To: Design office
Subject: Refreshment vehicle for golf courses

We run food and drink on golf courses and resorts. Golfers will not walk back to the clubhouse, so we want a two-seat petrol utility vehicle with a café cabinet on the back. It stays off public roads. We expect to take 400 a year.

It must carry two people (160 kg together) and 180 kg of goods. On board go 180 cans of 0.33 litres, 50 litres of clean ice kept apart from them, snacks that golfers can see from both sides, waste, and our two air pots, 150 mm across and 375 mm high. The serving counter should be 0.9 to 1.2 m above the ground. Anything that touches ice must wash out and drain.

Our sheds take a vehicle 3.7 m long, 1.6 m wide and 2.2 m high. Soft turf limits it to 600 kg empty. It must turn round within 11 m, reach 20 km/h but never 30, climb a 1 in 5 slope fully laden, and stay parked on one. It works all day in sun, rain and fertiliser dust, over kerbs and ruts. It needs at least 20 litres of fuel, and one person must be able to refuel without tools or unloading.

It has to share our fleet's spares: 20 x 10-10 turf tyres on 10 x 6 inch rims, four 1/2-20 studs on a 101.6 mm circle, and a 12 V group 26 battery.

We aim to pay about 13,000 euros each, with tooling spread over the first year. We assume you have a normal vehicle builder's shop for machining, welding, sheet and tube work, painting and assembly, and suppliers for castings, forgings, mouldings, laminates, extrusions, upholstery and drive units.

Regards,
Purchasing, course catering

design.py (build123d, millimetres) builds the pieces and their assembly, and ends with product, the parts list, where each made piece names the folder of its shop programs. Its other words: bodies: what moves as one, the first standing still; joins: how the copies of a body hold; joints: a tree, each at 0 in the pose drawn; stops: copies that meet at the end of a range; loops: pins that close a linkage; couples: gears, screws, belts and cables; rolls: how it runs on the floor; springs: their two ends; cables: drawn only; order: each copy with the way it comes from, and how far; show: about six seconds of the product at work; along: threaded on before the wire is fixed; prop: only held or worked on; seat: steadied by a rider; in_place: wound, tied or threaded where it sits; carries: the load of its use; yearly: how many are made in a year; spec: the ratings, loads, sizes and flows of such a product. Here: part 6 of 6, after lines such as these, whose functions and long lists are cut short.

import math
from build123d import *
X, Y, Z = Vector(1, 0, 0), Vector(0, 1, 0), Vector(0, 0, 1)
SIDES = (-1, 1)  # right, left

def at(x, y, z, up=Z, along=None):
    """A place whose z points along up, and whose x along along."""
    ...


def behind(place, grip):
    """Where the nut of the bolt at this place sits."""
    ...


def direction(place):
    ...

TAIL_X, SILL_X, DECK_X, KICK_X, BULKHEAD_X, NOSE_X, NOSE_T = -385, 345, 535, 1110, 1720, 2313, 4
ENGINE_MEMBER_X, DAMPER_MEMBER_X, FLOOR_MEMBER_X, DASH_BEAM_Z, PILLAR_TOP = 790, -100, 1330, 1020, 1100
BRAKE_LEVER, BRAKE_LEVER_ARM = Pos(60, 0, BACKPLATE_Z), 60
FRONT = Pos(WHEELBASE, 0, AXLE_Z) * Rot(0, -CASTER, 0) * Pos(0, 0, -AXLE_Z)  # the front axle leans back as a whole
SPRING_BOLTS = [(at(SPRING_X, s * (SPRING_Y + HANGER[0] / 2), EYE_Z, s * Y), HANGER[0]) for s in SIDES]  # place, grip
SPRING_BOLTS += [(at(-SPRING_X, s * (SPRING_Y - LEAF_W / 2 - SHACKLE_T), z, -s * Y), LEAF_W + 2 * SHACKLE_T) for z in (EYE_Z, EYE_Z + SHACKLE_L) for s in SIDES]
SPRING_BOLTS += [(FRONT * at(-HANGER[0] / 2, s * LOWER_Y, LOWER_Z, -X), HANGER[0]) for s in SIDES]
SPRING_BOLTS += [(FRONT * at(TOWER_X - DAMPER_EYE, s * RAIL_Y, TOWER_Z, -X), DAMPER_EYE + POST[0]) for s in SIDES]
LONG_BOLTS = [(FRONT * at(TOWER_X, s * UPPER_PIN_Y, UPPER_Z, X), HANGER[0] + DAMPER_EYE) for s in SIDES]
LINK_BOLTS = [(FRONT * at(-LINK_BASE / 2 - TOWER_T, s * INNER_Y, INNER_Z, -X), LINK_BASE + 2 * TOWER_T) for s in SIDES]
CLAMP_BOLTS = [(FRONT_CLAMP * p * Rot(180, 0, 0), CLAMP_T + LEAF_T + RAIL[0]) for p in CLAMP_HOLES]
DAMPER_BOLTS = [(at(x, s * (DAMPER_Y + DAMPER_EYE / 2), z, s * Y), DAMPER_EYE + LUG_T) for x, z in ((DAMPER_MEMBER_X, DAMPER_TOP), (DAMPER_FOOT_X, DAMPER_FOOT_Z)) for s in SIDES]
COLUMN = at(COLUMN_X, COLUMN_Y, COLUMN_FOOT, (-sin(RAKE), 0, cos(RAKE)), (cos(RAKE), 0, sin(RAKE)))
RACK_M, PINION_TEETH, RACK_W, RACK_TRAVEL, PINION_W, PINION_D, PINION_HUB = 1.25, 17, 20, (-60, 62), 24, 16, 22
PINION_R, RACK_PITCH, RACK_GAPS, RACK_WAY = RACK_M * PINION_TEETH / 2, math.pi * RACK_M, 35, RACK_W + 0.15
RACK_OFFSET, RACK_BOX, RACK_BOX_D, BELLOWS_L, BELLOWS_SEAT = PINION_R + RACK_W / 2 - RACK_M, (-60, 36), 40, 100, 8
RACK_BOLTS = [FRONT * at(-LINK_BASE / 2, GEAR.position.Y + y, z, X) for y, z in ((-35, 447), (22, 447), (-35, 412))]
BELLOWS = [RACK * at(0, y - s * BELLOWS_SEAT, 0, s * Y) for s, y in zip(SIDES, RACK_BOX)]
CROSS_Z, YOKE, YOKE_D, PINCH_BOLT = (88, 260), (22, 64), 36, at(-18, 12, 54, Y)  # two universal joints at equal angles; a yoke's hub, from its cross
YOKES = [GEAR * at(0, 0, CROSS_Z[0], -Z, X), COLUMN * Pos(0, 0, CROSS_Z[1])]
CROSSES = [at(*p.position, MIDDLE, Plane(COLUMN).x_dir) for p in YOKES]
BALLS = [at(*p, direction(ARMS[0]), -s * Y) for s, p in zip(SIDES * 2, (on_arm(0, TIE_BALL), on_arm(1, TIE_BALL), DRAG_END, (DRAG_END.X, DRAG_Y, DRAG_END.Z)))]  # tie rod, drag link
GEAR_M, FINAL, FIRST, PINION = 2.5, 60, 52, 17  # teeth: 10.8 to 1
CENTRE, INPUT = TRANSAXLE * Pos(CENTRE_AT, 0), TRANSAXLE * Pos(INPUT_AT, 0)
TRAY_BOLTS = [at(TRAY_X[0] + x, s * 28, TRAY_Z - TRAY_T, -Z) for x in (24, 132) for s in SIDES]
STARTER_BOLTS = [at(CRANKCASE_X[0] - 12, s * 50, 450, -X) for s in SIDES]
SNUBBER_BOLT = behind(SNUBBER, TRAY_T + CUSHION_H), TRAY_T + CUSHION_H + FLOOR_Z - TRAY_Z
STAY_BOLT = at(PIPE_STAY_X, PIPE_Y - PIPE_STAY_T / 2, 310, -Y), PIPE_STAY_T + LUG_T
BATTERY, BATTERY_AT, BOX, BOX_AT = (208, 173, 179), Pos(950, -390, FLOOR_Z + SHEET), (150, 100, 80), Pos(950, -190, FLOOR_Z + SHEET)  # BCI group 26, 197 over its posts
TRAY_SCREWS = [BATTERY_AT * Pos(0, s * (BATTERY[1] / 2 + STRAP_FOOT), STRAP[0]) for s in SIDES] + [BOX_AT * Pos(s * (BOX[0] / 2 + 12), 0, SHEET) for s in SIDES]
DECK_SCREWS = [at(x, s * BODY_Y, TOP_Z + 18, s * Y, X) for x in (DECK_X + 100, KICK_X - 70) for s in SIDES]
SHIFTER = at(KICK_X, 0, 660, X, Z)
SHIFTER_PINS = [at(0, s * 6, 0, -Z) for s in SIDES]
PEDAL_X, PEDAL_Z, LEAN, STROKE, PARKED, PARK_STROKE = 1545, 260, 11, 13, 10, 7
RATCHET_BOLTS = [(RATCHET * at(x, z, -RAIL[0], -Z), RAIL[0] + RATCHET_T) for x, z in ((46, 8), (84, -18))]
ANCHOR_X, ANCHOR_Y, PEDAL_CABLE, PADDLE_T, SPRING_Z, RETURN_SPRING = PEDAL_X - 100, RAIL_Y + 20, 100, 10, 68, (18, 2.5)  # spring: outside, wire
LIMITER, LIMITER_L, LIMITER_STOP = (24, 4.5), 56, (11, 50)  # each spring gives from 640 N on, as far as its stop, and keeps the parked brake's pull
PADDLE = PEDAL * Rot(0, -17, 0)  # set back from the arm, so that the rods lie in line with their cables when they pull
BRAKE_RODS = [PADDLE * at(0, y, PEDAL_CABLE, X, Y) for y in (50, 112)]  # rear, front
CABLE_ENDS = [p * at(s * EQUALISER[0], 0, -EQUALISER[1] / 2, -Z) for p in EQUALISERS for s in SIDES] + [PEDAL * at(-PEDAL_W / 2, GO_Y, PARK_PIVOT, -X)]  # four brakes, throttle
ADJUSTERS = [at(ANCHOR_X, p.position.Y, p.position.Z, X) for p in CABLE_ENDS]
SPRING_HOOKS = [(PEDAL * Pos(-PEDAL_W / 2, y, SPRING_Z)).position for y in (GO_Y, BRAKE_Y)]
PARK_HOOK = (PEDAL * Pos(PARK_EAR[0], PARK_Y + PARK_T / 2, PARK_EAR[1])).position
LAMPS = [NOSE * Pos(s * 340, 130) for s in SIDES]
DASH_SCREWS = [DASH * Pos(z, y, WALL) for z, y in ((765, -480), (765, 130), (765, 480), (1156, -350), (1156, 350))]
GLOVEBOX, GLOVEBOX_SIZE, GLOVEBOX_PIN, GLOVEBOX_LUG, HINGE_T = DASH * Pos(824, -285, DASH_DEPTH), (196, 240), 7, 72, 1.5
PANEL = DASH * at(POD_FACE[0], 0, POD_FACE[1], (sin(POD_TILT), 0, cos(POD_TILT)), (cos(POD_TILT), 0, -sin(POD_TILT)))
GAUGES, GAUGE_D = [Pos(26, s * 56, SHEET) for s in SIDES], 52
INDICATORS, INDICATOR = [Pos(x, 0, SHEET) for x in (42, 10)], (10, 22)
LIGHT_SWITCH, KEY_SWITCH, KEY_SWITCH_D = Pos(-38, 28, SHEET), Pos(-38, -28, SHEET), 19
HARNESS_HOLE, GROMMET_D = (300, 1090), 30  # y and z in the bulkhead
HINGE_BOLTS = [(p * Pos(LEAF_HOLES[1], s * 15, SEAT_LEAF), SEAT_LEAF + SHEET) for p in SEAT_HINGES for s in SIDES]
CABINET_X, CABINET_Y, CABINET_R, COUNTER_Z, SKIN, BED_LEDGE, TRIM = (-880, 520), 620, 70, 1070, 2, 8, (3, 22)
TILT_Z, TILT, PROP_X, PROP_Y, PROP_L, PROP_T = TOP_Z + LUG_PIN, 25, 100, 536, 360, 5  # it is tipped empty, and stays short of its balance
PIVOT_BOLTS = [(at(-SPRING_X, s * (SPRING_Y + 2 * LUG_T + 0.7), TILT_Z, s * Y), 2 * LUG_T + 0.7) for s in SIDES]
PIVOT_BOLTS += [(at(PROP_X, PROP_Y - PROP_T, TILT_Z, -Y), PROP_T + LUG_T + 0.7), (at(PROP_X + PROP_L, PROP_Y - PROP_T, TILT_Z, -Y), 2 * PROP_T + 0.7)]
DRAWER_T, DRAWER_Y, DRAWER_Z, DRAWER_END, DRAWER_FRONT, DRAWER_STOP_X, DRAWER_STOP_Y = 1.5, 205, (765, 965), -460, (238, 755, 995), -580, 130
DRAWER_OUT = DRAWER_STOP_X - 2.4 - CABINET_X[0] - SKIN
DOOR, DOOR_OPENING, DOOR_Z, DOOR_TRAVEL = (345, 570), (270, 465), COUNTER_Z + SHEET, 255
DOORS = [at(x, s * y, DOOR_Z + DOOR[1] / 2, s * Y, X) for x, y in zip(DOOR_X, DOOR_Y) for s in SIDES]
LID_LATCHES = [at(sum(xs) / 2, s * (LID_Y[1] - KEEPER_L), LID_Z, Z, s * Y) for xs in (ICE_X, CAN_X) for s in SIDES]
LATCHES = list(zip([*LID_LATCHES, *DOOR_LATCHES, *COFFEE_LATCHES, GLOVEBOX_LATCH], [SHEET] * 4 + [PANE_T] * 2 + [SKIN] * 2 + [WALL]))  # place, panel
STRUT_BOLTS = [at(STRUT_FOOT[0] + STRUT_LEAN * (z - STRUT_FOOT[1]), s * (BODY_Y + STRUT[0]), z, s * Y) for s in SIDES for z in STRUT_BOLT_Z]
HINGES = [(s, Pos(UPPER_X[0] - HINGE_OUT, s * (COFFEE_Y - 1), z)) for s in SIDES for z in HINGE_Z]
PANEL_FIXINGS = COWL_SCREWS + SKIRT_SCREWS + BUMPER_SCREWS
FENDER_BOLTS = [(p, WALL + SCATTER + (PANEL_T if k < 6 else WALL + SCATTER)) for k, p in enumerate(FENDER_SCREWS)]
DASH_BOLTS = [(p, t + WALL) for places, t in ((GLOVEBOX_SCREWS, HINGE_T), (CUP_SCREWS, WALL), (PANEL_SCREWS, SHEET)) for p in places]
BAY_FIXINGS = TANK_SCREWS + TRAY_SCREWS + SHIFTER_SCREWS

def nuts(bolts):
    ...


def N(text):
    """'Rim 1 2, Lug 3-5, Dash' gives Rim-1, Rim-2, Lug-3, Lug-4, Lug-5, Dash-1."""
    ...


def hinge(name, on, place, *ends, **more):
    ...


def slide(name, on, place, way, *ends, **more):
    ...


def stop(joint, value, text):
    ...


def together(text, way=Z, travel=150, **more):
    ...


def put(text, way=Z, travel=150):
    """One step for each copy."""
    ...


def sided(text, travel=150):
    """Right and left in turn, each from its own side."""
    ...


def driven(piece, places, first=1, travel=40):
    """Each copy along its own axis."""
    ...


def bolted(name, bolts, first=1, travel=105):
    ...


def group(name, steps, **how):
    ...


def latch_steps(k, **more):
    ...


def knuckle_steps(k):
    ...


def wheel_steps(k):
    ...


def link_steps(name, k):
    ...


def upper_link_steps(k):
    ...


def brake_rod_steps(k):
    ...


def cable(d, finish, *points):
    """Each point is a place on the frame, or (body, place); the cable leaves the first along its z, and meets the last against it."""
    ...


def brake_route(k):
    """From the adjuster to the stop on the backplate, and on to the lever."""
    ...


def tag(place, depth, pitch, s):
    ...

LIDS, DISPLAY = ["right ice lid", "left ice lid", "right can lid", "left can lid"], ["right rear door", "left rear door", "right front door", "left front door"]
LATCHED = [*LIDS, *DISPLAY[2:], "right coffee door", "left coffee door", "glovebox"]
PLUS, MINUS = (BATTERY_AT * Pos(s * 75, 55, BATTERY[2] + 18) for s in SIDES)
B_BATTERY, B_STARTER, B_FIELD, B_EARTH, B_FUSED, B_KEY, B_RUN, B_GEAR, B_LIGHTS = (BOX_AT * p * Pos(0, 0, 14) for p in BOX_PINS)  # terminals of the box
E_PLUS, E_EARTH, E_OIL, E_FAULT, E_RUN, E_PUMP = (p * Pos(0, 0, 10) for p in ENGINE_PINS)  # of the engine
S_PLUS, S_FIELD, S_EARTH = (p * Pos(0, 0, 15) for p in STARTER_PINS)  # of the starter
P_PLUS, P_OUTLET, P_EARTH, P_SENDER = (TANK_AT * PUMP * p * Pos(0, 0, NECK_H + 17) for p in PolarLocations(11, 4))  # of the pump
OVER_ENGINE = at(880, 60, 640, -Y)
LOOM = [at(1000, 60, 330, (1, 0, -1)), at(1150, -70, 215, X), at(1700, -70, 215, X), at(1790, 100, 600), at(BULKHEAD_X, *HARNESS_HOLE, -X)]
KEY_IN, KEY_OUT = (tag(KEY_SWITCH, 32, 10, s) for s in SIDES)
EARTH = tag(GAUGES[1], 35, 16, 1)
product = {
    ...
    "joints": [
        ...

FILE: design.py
        hinge("prop", "bed", PIVOT_BOLTS[2][0]),
        *[slide(name, "bed", p, -Plane(p).x_dir, 0, far, after={f"{name} latch": 90}) for name, p, far in zip(LIDS, LID_LATCHES, (156, 156, 150, 150))],
        *[slide(name, "bed", p, X, 0, DOOR_TRAVEL, holds_by=N(f"Door felt {k}, Door frame {k}")) for k, (name, p) in enumerate(zip(DISPLAY[:2], DOORS), 1)],
        *[slide(name, "bed", p, -X, 0, DOOR_TRAVEL, after={f"{name} latch": 90}) for name, p in zip(DISPLAY[2:], DOORS[2:])],
        *[hinge(name, "bed", p * at(0, 0, 0, -s * Z), 0, 187, after={f"{name} latch": 90}) for name, (s, p) in zip(LATCHED[6:8], HINGES[::2])],
        hinge("glovebox", "frame", GLOVEBOX * at(0, 0, GLOVEBOX_PIN, -Y), 0, 180, after={"glovebox latch": 90}, holds_by="hand"),
        *[hinge(f"{name} latch", name, p * Rot(180, 0, 0), 0, 90, holds_by=N(f"Latch {k}, Latch cam {k}")) for k, (name, (p, _)) in enumerate(zip(LATCHED, LATCHES), 1)],
        slide("drawer", "bed", Pos(CABINET_X[0], 0, DRAWER_Z[1]), -X, 0, DRAWER_OUT),  # three magnets hold it shut
    ],

    "stops": [
        *[stop("rack", end, "Rack, Rack housing") for end in RACK_TRAVEL],
        *[s for k, name in enumerate(("accelerator", "brake"), 1) for s in (stop(name, 0, f"Pedal arm {k}, Pedal plate"), stop(name, STROKE, f"Pedal arm {k}, Floor"))],
        stop("park", 0, "Park lever, Brake tread"),
        stop("park", PARK_STROKE, "Park lever, Ratchet"),
        *[stop(f"brake rod {k}", end, f"{name}, Cable paddle") for k in (1, 2) for end, name in ((0, f"Rod nut {2 * k - 1}"), (LIMITER_L - LIMITER_STOP[1], f"Limiter stop {k}"))],
        stop("seat", 0, "Cushion board, Seat strip 2"),
        stop("bed", 0, "Bed end 2, Bed bumper 1"),
        stop("bed", TILT, "Pivot bolt 4, Prop track"),
        *[stop(name, 0, f"{lid}, Cabinet side {k % 2 + 1}") for k, (name, lid) in enumerate(zip(LIDS, ("Ice lid 1", "Ice lid 2", "Can lid 1", "Can lid 2")))],
        *[stop(name, end, f"Door frame {k}, {other}") for k, name in enumerate(DISPLAY[:2], 1) for end, other in ((0, "Partition 1"), (DOOR_TRAVEL, f"Door stop {k}"))],
        stop("drawer", 0, "Drawer front, Cabinet rear"),
        stop("drawer", DRAWER_OUT, "Drawer stop, Cabinet rear"),
    ],
    "loops": [
        *[{"between": ["lower cross", "pinion"], "at": (CROSSES[0] * Pos(s * 16, 0)).position, "axis": Plane(COLUMN).x_dir} for s in SIDES],  # in both ears of the yoke
        {"between": ["drag link", "right spindle"], "type": "ball", "at": BALLS[2].position},
        {"between": ["tie rod", "left spindle"], "type": "ball", "at": BALLS[1].position},
        {"between": ["frame", "prop"], "type": "slot", "at": PIVOT_BOLTS[3][0].position, "axis": Y, "along": X},
    ],
    "couples": [
        {"follows": "starter", "drive": "crank", "between": N("Starter rotor, Drive clutch"), "belt": "Starter belt-1"},
        {"follows": "input", "drive": "crank", "between": N("Driven clutch, Drive clutch"), "belt": "Drive belt-1"},  # top gear; the clutches let go at idle and shift from 3 to 1.3
        {"follows": "centre shaft", "drive": "input", "ratio": -PINION / FIRST, "between": N("Centre shaft, Input shaft")},  # forward
        {"follows": "rear wheels", "drive": "centre shaft", "ratio": -PINION / FINAL, "between": N("Axle shaft, Centre shaft")},
        {"follows": "rack", "drive": "pinion", "ratio": -math.radians(PINION_R), "between": N("Rack, Pinion")},
        *[{"follows": f"brake lever {k}", "drive": "brake", "ratio": -PEDAL_CABLE / BRAKE_LEVER_ARM, "cable": True} for k in (1, 2, 3, 4)],
    ],
    "rolls": {"along": X, "wheels": [["rear wheels", "Tyre-1", "Tyre-2"], ["right wheel", "Tyre-3"], ["left wheel", "Tyre-4"]], "driven_by": "rear wheels"},
    "springs": [
        *[{"copy": name, "from": ["frame", [ANCHOR_X, p.Y, p.Z]], "to": [body, p]} for name, body, p in zip(N("Pedal spring 1 2, Park spring"), ("accelerator", "brake", "park"), (*SPRING_HOOKS, PARK_HOOK))],
        *[{"copy": f"Limiter spring-{k}", "from": ["brake", (p * Pos(0, 0, PADDLE_T / 2)).position], "to": [f"brake rod {k}", (p * Pos(0, 0, PADDLE_T / 2 + LIMITER_L)).position]} for k, p in enumerate(BRAKE_RODS, 1)],
        *[{"copy": name, "from": ["frame", p.position], "to": ["rack", p.position + direction(p) * BELLOWS_L]} for name, p in zip(N("Bellows 1 2"), BELLOWS)],  # they fold with the rack
    ],
    "cables": [
        *[cable(6, "black", (f"equaliser {k // 2 + 1}", CABLE_ENDS[k]), ADJUSTERS[k] * at(0, 0, 14, -Z), ADJUSTERS[k] * at(0, 0, -26, -Z), *brake_route(k)) for k in range(4)],
        cable(5, "black", ("accelerator", CABLE_ENDS[4]), ADJUSTERS[4] * at(0, 0, 14, -Z), ADJUSTERS[4] * at(0, 0, -26, -Z), at(FLOOR_MEMBER_X, -20, 315, -X), at(1110, -40, 285, -X), BOX_AT * at(0, BOX[1] / 2, 40, Y)),
        cable(5, "black", BOX_AT * at(-BOX[0] / 2, 0, 40, -X), at(845, -150, 540), at(745, -18, 620, -Y)),  # throttle, clear of the exhaust
        cable(7, "black", SHIFTER * at(-60, 0, 0, -Z), at(600, 130, 600, -X), at(320, 50, 645, -X), INPUT * at(0, -37, 0, -Y)),
        cable(10, "black", P_OUTLET, at(745, 150, 620, -Y), at(745, 18, 620, Y)),  # fuel hose
        cable(9, "red", PLUS, B_BATTERY),
        cable(9, "red", B_STARTER, at(560, -110, 600, -X), S_PLUS),
        cable(3, "yellow", B_FIELD, at(560, -120, 625, -X), S_FIELD),
        cable(9, "black", S_EARTH, at(560, -130, 615, X), MINUS),
        *[cable(3, "black", MINUS, end) for end in (B_EARTH, E_EARTH)],
        cable(3, "black", MINUS, at(1000, -280, 560, -Z), TRAY_SCREWS[1] * Pos(0, 0, 4)),  # it earths the frame
        cable(3, "blue", B_KEY, E_PLUS),
        cable(3, "white", B_RUN, E_RUN),  # the pedal switch: let go, it cuts ignition and injection
        cable(3, "blue", P_PLUS, E_PUMP),  # the control unit feeds the pump only while the engine turns
        *[cable(2, colour, SHIFTER * p * Pos(0, 0, 12), end) for colour, p, end in zip(("green", "black"), SHIFTER_PINS, (B_GEAR, B_EARTH))],  # neutral lock-out and reverse buzzer
        cable(3, "black", P_EARTH, OVER_ENGINE, at(980, -230, 640, -Y), MINUS),
        cable(3, "red", B_FUSED, *LOOM, KEY_IN),
        cable(3, "blue", B_KEY, *LOOM, KEY_OUT),
        cable(3, "red", B_LIGHTS, *LOOM, tag(LIGHT_SWITCH, 11, 7, -1)),  # the headlamps have a fuse of their own
        cable(3, "black", MINUS, *LOOM, EARTH),
        cable(2, "yellow", P_SENDER, OVER_ENGINE, *LOOM, tag(GAUGES[0], 35, 0, 1)),
        *[cable(2, "yellow", pin, *LOOM, tag(p, 18, 7, 1)) for pin, p in zip((E_OIL, E_FAULT), INDICATORS)],  # the engine earths its warning lamps
        cable(2, "blue", KEY_OUT, tag(GAUGES[1], 35, 0, 1)),  # the hours run with the key
        *[cable(2, "blue", KEY_OUT, tag(p, depth, pitch, -1)) for p, depth, pitch in [*((p, 35, 16) for p in GAUGES), *((p, 18, 7) for p in INDICATORS)]],
        cable(2, "black", EARTH, tag(GAUGES[0], 35, 16, 1)),
        *[cable(2, colour, start, at(BULKHEAD_X, *HARNESS_HOLE, X), at(1950, 150, 900, X), lamp * at(x, 0, -16, -Z)) for lamp in LAMPS for colour, start, x in (("yellow", tag(LIGHT_SWITCH, 11, 7, 1), -3), ("black", EARTH, 3))],
    ],
    "order": [
        *put("Main rail 1 2, Spring member, Engine member, Cross member 1 2, Outrigger 1 2, Damper post 1 2, Spring anchor, Link plate, Rack plate, Snubber sleeve"), *put("Rail sleeve 1 2", Y, 60),
        *sided("Sill 1 2"), *put("Hanger 1 2", -Z), *put("Nose plate", X),
        *put("Floor member, Side post 1-4, Top rail 1 2, Top member 1 2, Lug 3 4 8, Bracket 3-6, Prop track, Battery tray, Tank tray, Bracket 7 8, Pillar 1 2, Floor"), *put("Spring post 1 2, Lug 1 2", -Z),
        *put("Spring sleeve 1-4", direction(FRONT)), *sided("Shackle boss 1 2, Sill sleeve 1 3 2 4", 60), *put("Damper sleeve 1 2", Plane(FRONT).x_dir, 60),
        *sided("Right side panel, Left side panel, Quarter panel 1 2"), *put("Kick panel, Corner post 1 2, Bulkhead"),
        *put("Toe strip", -X), *put("Dash beam, Bracket 1 2, Column post", X), *put("Column gusset", Y), *put("Column tube, Column bush 2", direction(COLUMN)), *put("Column bush 1", -direction(COLUMN), 40), *put("Bush screw 1", Y, 20),
        *put("Bed bumper 1 2, Floor mat"), *put("Grommet", X, 20), *sided("Eye bush 1 2", 60),
        *put("Front spring, Spring plate 3, Rear spring 1 2", -Z), *bolted("Clamp", CLAMP_BOLTS), *put("Shackle 1 3", -Y), *put("Shackle 2 4", Y),
        *upper_link_steps(1), *upper_link_steps(2), *bolted("Link", LINK_BOLTS, travel=190),
        *group("steering gear", [
            *together("Rack housing, Rack, Pinion, Bellows 1 2"), *together("Yoke 1 2, Cross 1 2, Middle shaft", direction(COLUMN)), *driven("Pinch bolt", [YOKES[0] * PINCH_BOLT])], way=Y, travel=700),
        *driven("Rack bolt", RACK_BOLTS), *knuckle_steps(1), *knuckle_steps(2), *sided("Damper 3 4"), *bolted("Spring", SPRING_BOLTS), *bolted("Long", LONG_BOLTS),
        {"put": N("Transaxle, Axle shaft, Centre shaft, Input shaft"), "path": [70 * Z, -110 * X, -1300 * Y]},
        *put("U bolt 1-4"), *put("Spring plate 1 2, U bolt nut 1-8, Snubber, Engine tray, Snubber cushion", -Z), *bolted("Snubber", [SNUBBER_BOLT], travel=180), *driven("Drive bolt", TRAY_BOLTS),
        *put("Damper 1 2", -X), *bolted("Damper", DAMPER_BOLTS),
        *group("tank", put("Fuel tank, Tank neck 1 2, Fuel cap") + put("Fuel pump, Pump ring", Z, 260), travel=500),

        *group("engine", [
            *together("Engine, Crankshaft"), *put("Engine bolt 1-4", Z, 45), *together("Starter, Starter rotor", -X), *driven("Drive bolt", STARTER_BOLTS, 5), *put("Drive clutch, Drive bolt 7", Y), {"put": N("Starter belt"), "in_place": "wound"}]),
        *put("Engine nut 1-4", -Z), *put("Driven clutch, Drive bolt 8", Y), {"put": N("Drive belt"), "in_place": "wound"},
        *group("tailpipe", put("Tailpipe") + put("Pipe stay", -Z) + put("Pipe clamp", X), path=[-70 * X, 60 * Y, -1200 * X]), *bolted("Stay", [STAY_BOLT], travel=40),
        *put("Battery, Strap pad 1-3, Tank strap 1 2, Battery strap, Electrical box"), *together("Shifter, Shifter handle", X), *driven("Bay screw", BAY_FIXINGS),
        *link_steps("Drag link", 2), *link_steps("Tie rod", 1), *put("Ball nut 1-4", -direction(BALLS[0]), 20),
        *[step for k in (1, 2, 3, 4) for step in wheel_steps(k)],
        *group("brake", [
            *put("Pedal arm 2"), *put("Pedal hub 2", Y), *put("Cable paddle", direction(PADDLE)), *put("Brake tread", -X), *sided("Pedal bush 3 4"), *put("Park washer", Y), *group("park", put("Park lever") + put("Park tread", -X), way=X),
            *put("Brake pad", -X), *put("Park bolt", Y), *put("Park nut", -Y, 15), *brake_rod_steps(1), *brake_rod_steps(2)], path=[-40 * X, 160 * Z, -300 * Y, 600 * Z]),
        *group("accelerator", put("Pedal arm 1") + put("Pedal hub 1", Y) + put("Go tread, Go pad", -X) + sided("Pedal bush 1 2"), path=[-30 * X, 800 * Z]),
        *put("Pedal shaft", Y), *put("Shaft pin 1 2", X), *put("Ratchet", -Z), *bolted("Ratchet", RATCHET_BOLTS), *put("Pedal spring 1 2", -Y, 60), *put("Park spring", Y),
        *[{"put": [name], "path": [-66 * X, -400 * Z]} for name in N("Adjuster 1-5, Adjuster nut 2 4 6 8 10")], *put("Adjuster nut 1 3 5 7 9", X, 25), {"put": N("Pedal plate"), "path": [4 * Z, -250 * X, 900 * Z]}, *put("Floor screw 1-4"),
        *[step for k, s in enumerate(SIDES, 1) for step in group(f"strut {k}", put(f"Strut {k}, Strut sleeve {2 * k - 1} {2 * k}", s * Y), way=s * Y)],
        *put("Pillar plug 1 2", Z, 30), *driven("Strut bolt", STRUT_BOLTS, travel=90), *driven("Strut nut", [behind(p, 0) for p in STRUT_BOLTS]),
        *group("dash", [
            *put("Dash"), *put("Instrument panel, Gauge 1 2, Indicator 1 2, Light switch", direction(PANEL)), *together("Key switch, Key", direction(PANEL)), *put("Glovebox hinge, Cup holder", -X),
            *put("Gauge nut 1 2, Switch nut", -direction(PANEL), 45), *bolted("Dash", DASH_BOLTS, travel=20), *put("Glovebox door", -X), *sided("Glovebox pin 1 2", 30), *latch_steps(9),
            *put("Glovebox bin, Dash pocket 1 2, Side pocket", X)], way=direction(COLUMN)),
        *driven("Dash screw", DASH_SCREWS), *put("Bush screw 2", Y, 20), *put("Steering shaft", direction(COLUMN), 1000), *together("Steering wheel, Wheel cover", direction(COLUMN)),
        *put("Column pin 1 2", Y, 60), *driven("Pinch bolt", [YOKES[1] * PINCH_BOLT], 2),
        *group("cowl", [
            *put("Cowl"), *driven("Headlamp", LAMPS), *driven("Lamp nut", [behind(p, 0) for p in LAMPS]), *sided("Right front fender, Left front fender"), *bolted("Fender", FENDER_BOLTS[6:], 7, 20)], travel=1000),
        *sided("Right rear fender, Left rear fender"), *bolted("Fender", FENDER_BOLTS[:6], travel=20), *put("Rear skirt", -X), *put("Front bumper", X), *driven("Body screw", PANEL_FIXINGS),
        *group("seat", [
            *put("Seat deck"), *put("Seat beam, Beam end 1 2, Hinge beam", -Z), *put("Seat strip 1-3"),
            *group("back frame", put("Back frame") + put("Back bar", -Z, 560) + put("Hip restraint 1 2, Back tab 1-4", X)), *put("Frame pin 1 2", -X),
            *group("cushion", put("Cushion board, T nut 1-4, Cushion foam, Cushion cover") + together("Fixed leaf 1, Seat leaf 1", -Z) + together("Fixed leaf 2, Seat leaf 2", -Z) + put("Seat screw 1-4", -Z)), *bolted("Hinge", HINGE_BOLTS, travel=20),
            *group("backrest", put("Backrest board, T nut 5-8, Backrest foam, Backrest cover", X), way=X), *put("Seat screw 5-8", -X)]),
        *driven("Deck screw", DECK_SCREWS),
        *group("cabinet", [
            *put("Bed side 1, Bed end 1 2, Bed member 1 2, Bed side 2, Bed floor, Bin wall 1 2, Drawer track 1 2, Bin divider 1 2, Cabinet side 1 2, Cabinet rear, Cabinet front, Counter beam 1 2"), *put("Lug 5-7 9", -Z),
            *put("Prop rod, Pivot bolt 3", -Y), *put("Pivot nut 3", Y), *put("Drawer magnet 1-3", X),
            *group("drawer", put("Drawer, Drawer back") + put("Drawer front, Drawer pull", -X), way=-X), *put("Drawer stop, Waste tub"),
            *put("Floor foam 1 2, Side foam 1-4, End foam 1-4", Z, 340),
            *[step for k in (1, 2) for step in group(f"liner {k}", put(f"Liner {k}, Liner end {2 * k - 1} {2 * k}, Liner divider {k}, Drain tube {k} {k + 2}, Bin keeper {k} {k + 2}"), travel=380)], *put("Drain plug 1-4"),
            *group("top", [
                *put("Counter"), *put("Lid track 1-8", -Z), *put("Pot tray, Jamb 1 2, Middle partition, Partition 1 2, Door track 1 2, Door bar 1"), *sided("Upper side 1 2"), *put("Shelf 1 2", -X), *put("Shelf 3", X),
                *put("Keeper 1 2, Door bar 2"), *put("Hinge pin 1-4", -X), *put("Ice seal 1-4, Can seal 1-4", -Z),
                *sided("Ice lid 1 2, Can lid 1 2"), *put("Ice foam 1 2, Can foam 1 2, Ice pan 1 2, Can pan 1 2", -Z), *[step for k in (1, 2, 3, 4) for step in latch_steps(k)]]),
            *put("Counter screw 1-8", Z, 40), *put("Counter trim", -X), *put("Waste ring, Door stop 1 2, Air pot 1 2, Crock 1-4"),
            *[step for k in (1, 2, 3, 4) for step in group(DISPLAY[k - 1], put(f"Door frame {k}") + put(N("Pane 1 2, Lock pane 1 2")[k - 1].replace("-", " "), -direction(DOORS[k - 1])))],
            *[step for k in (5, 6) for step in latch_steps(k, turn={"at": LATCHES[k - 1][0].position, "axis": -direction(LATCHES[k - 1][0]), "angle": 90})],
            *[step for k, side in enumerate(("Right", "Left")) for step in group(f"{side} door", put(f"{side} coffee door") + put(f"Hinge socket {2 * k + 1} {2 * k + 2}", -X), path=[18 * Z, -400 * X], turn={"at": HINGES[2 * k][1].position, "axis": -SIDES[k] * Z, "angle": 90}) + latch_steps(7 + k)],
            *group("canopy", [
                *put("Roof"), *put("Door track 3 4", -Z), *put("Canopy stay 1-4, Bow 1 2"), *sided("Canopy rail 1 2"), *put("Bow 3 4, End bow 2", X), *put("End bow 1", -X), *put("Canopy peg 1 2, Door felt 1-4", -Z),
                *put("Middle cloth 1 2, Front cloth, Seam tape 1-3", X, 2400), *put("Rear cloth", -X, 500)]),
            *put("Roof screw 1-8", Z, 40)]),
        *driven("Pivot bolt", [p for p, _ in PIVOT_BOLTS[:2]]), *driven("Pivot nut", nuts(PIVOT_BOLTS[:2])), *put("Pivot bolt 4", -Y), *put("Pivot nut 4", Y),
        *sided("Canopy pin 1 2", 70), *put("Bed pin", Y, 30),
    ],
    "show": [
        {"move": {"key": 45, "shifter": 35, "accelerator": STROKE}, "seconds": 0.5},
        {"light": True, "seconds": 0.2},
        {"move": {"crank": 5400, "steering": 200}, "seconds": 2},
        {"move": {"accelerator": 0, "brake": PARKED, "steering": 0}, "seconds": 0.6},
        {"move": {"park": PARK_STROKE, **{f"{name} latch": 90 for name in LATCHED[:8]}}, "seconds": 0.5},
        {"move": {"right ice lid": 150, "right can lid": 140, "right front door": 240, "right coffee door": 110, "left coffee door": 110, "drawer": 280}, "seconds": 2.4},
    ],
    "carries": [{"on": N("Cushion board"), "newtons": 1780}, {"on": N("Bed floor"), "newtons": 2000}],
    "spec": {"size": [3350, 1420, 1990], "grams": 500000, "volts": 12, "mates": [["Rear hub-1", "PCD 101.6"]], "loads": [{"joint": "brake", "newtons": 700}, {"joint": "steering", "newton_metres": 35}]},
}
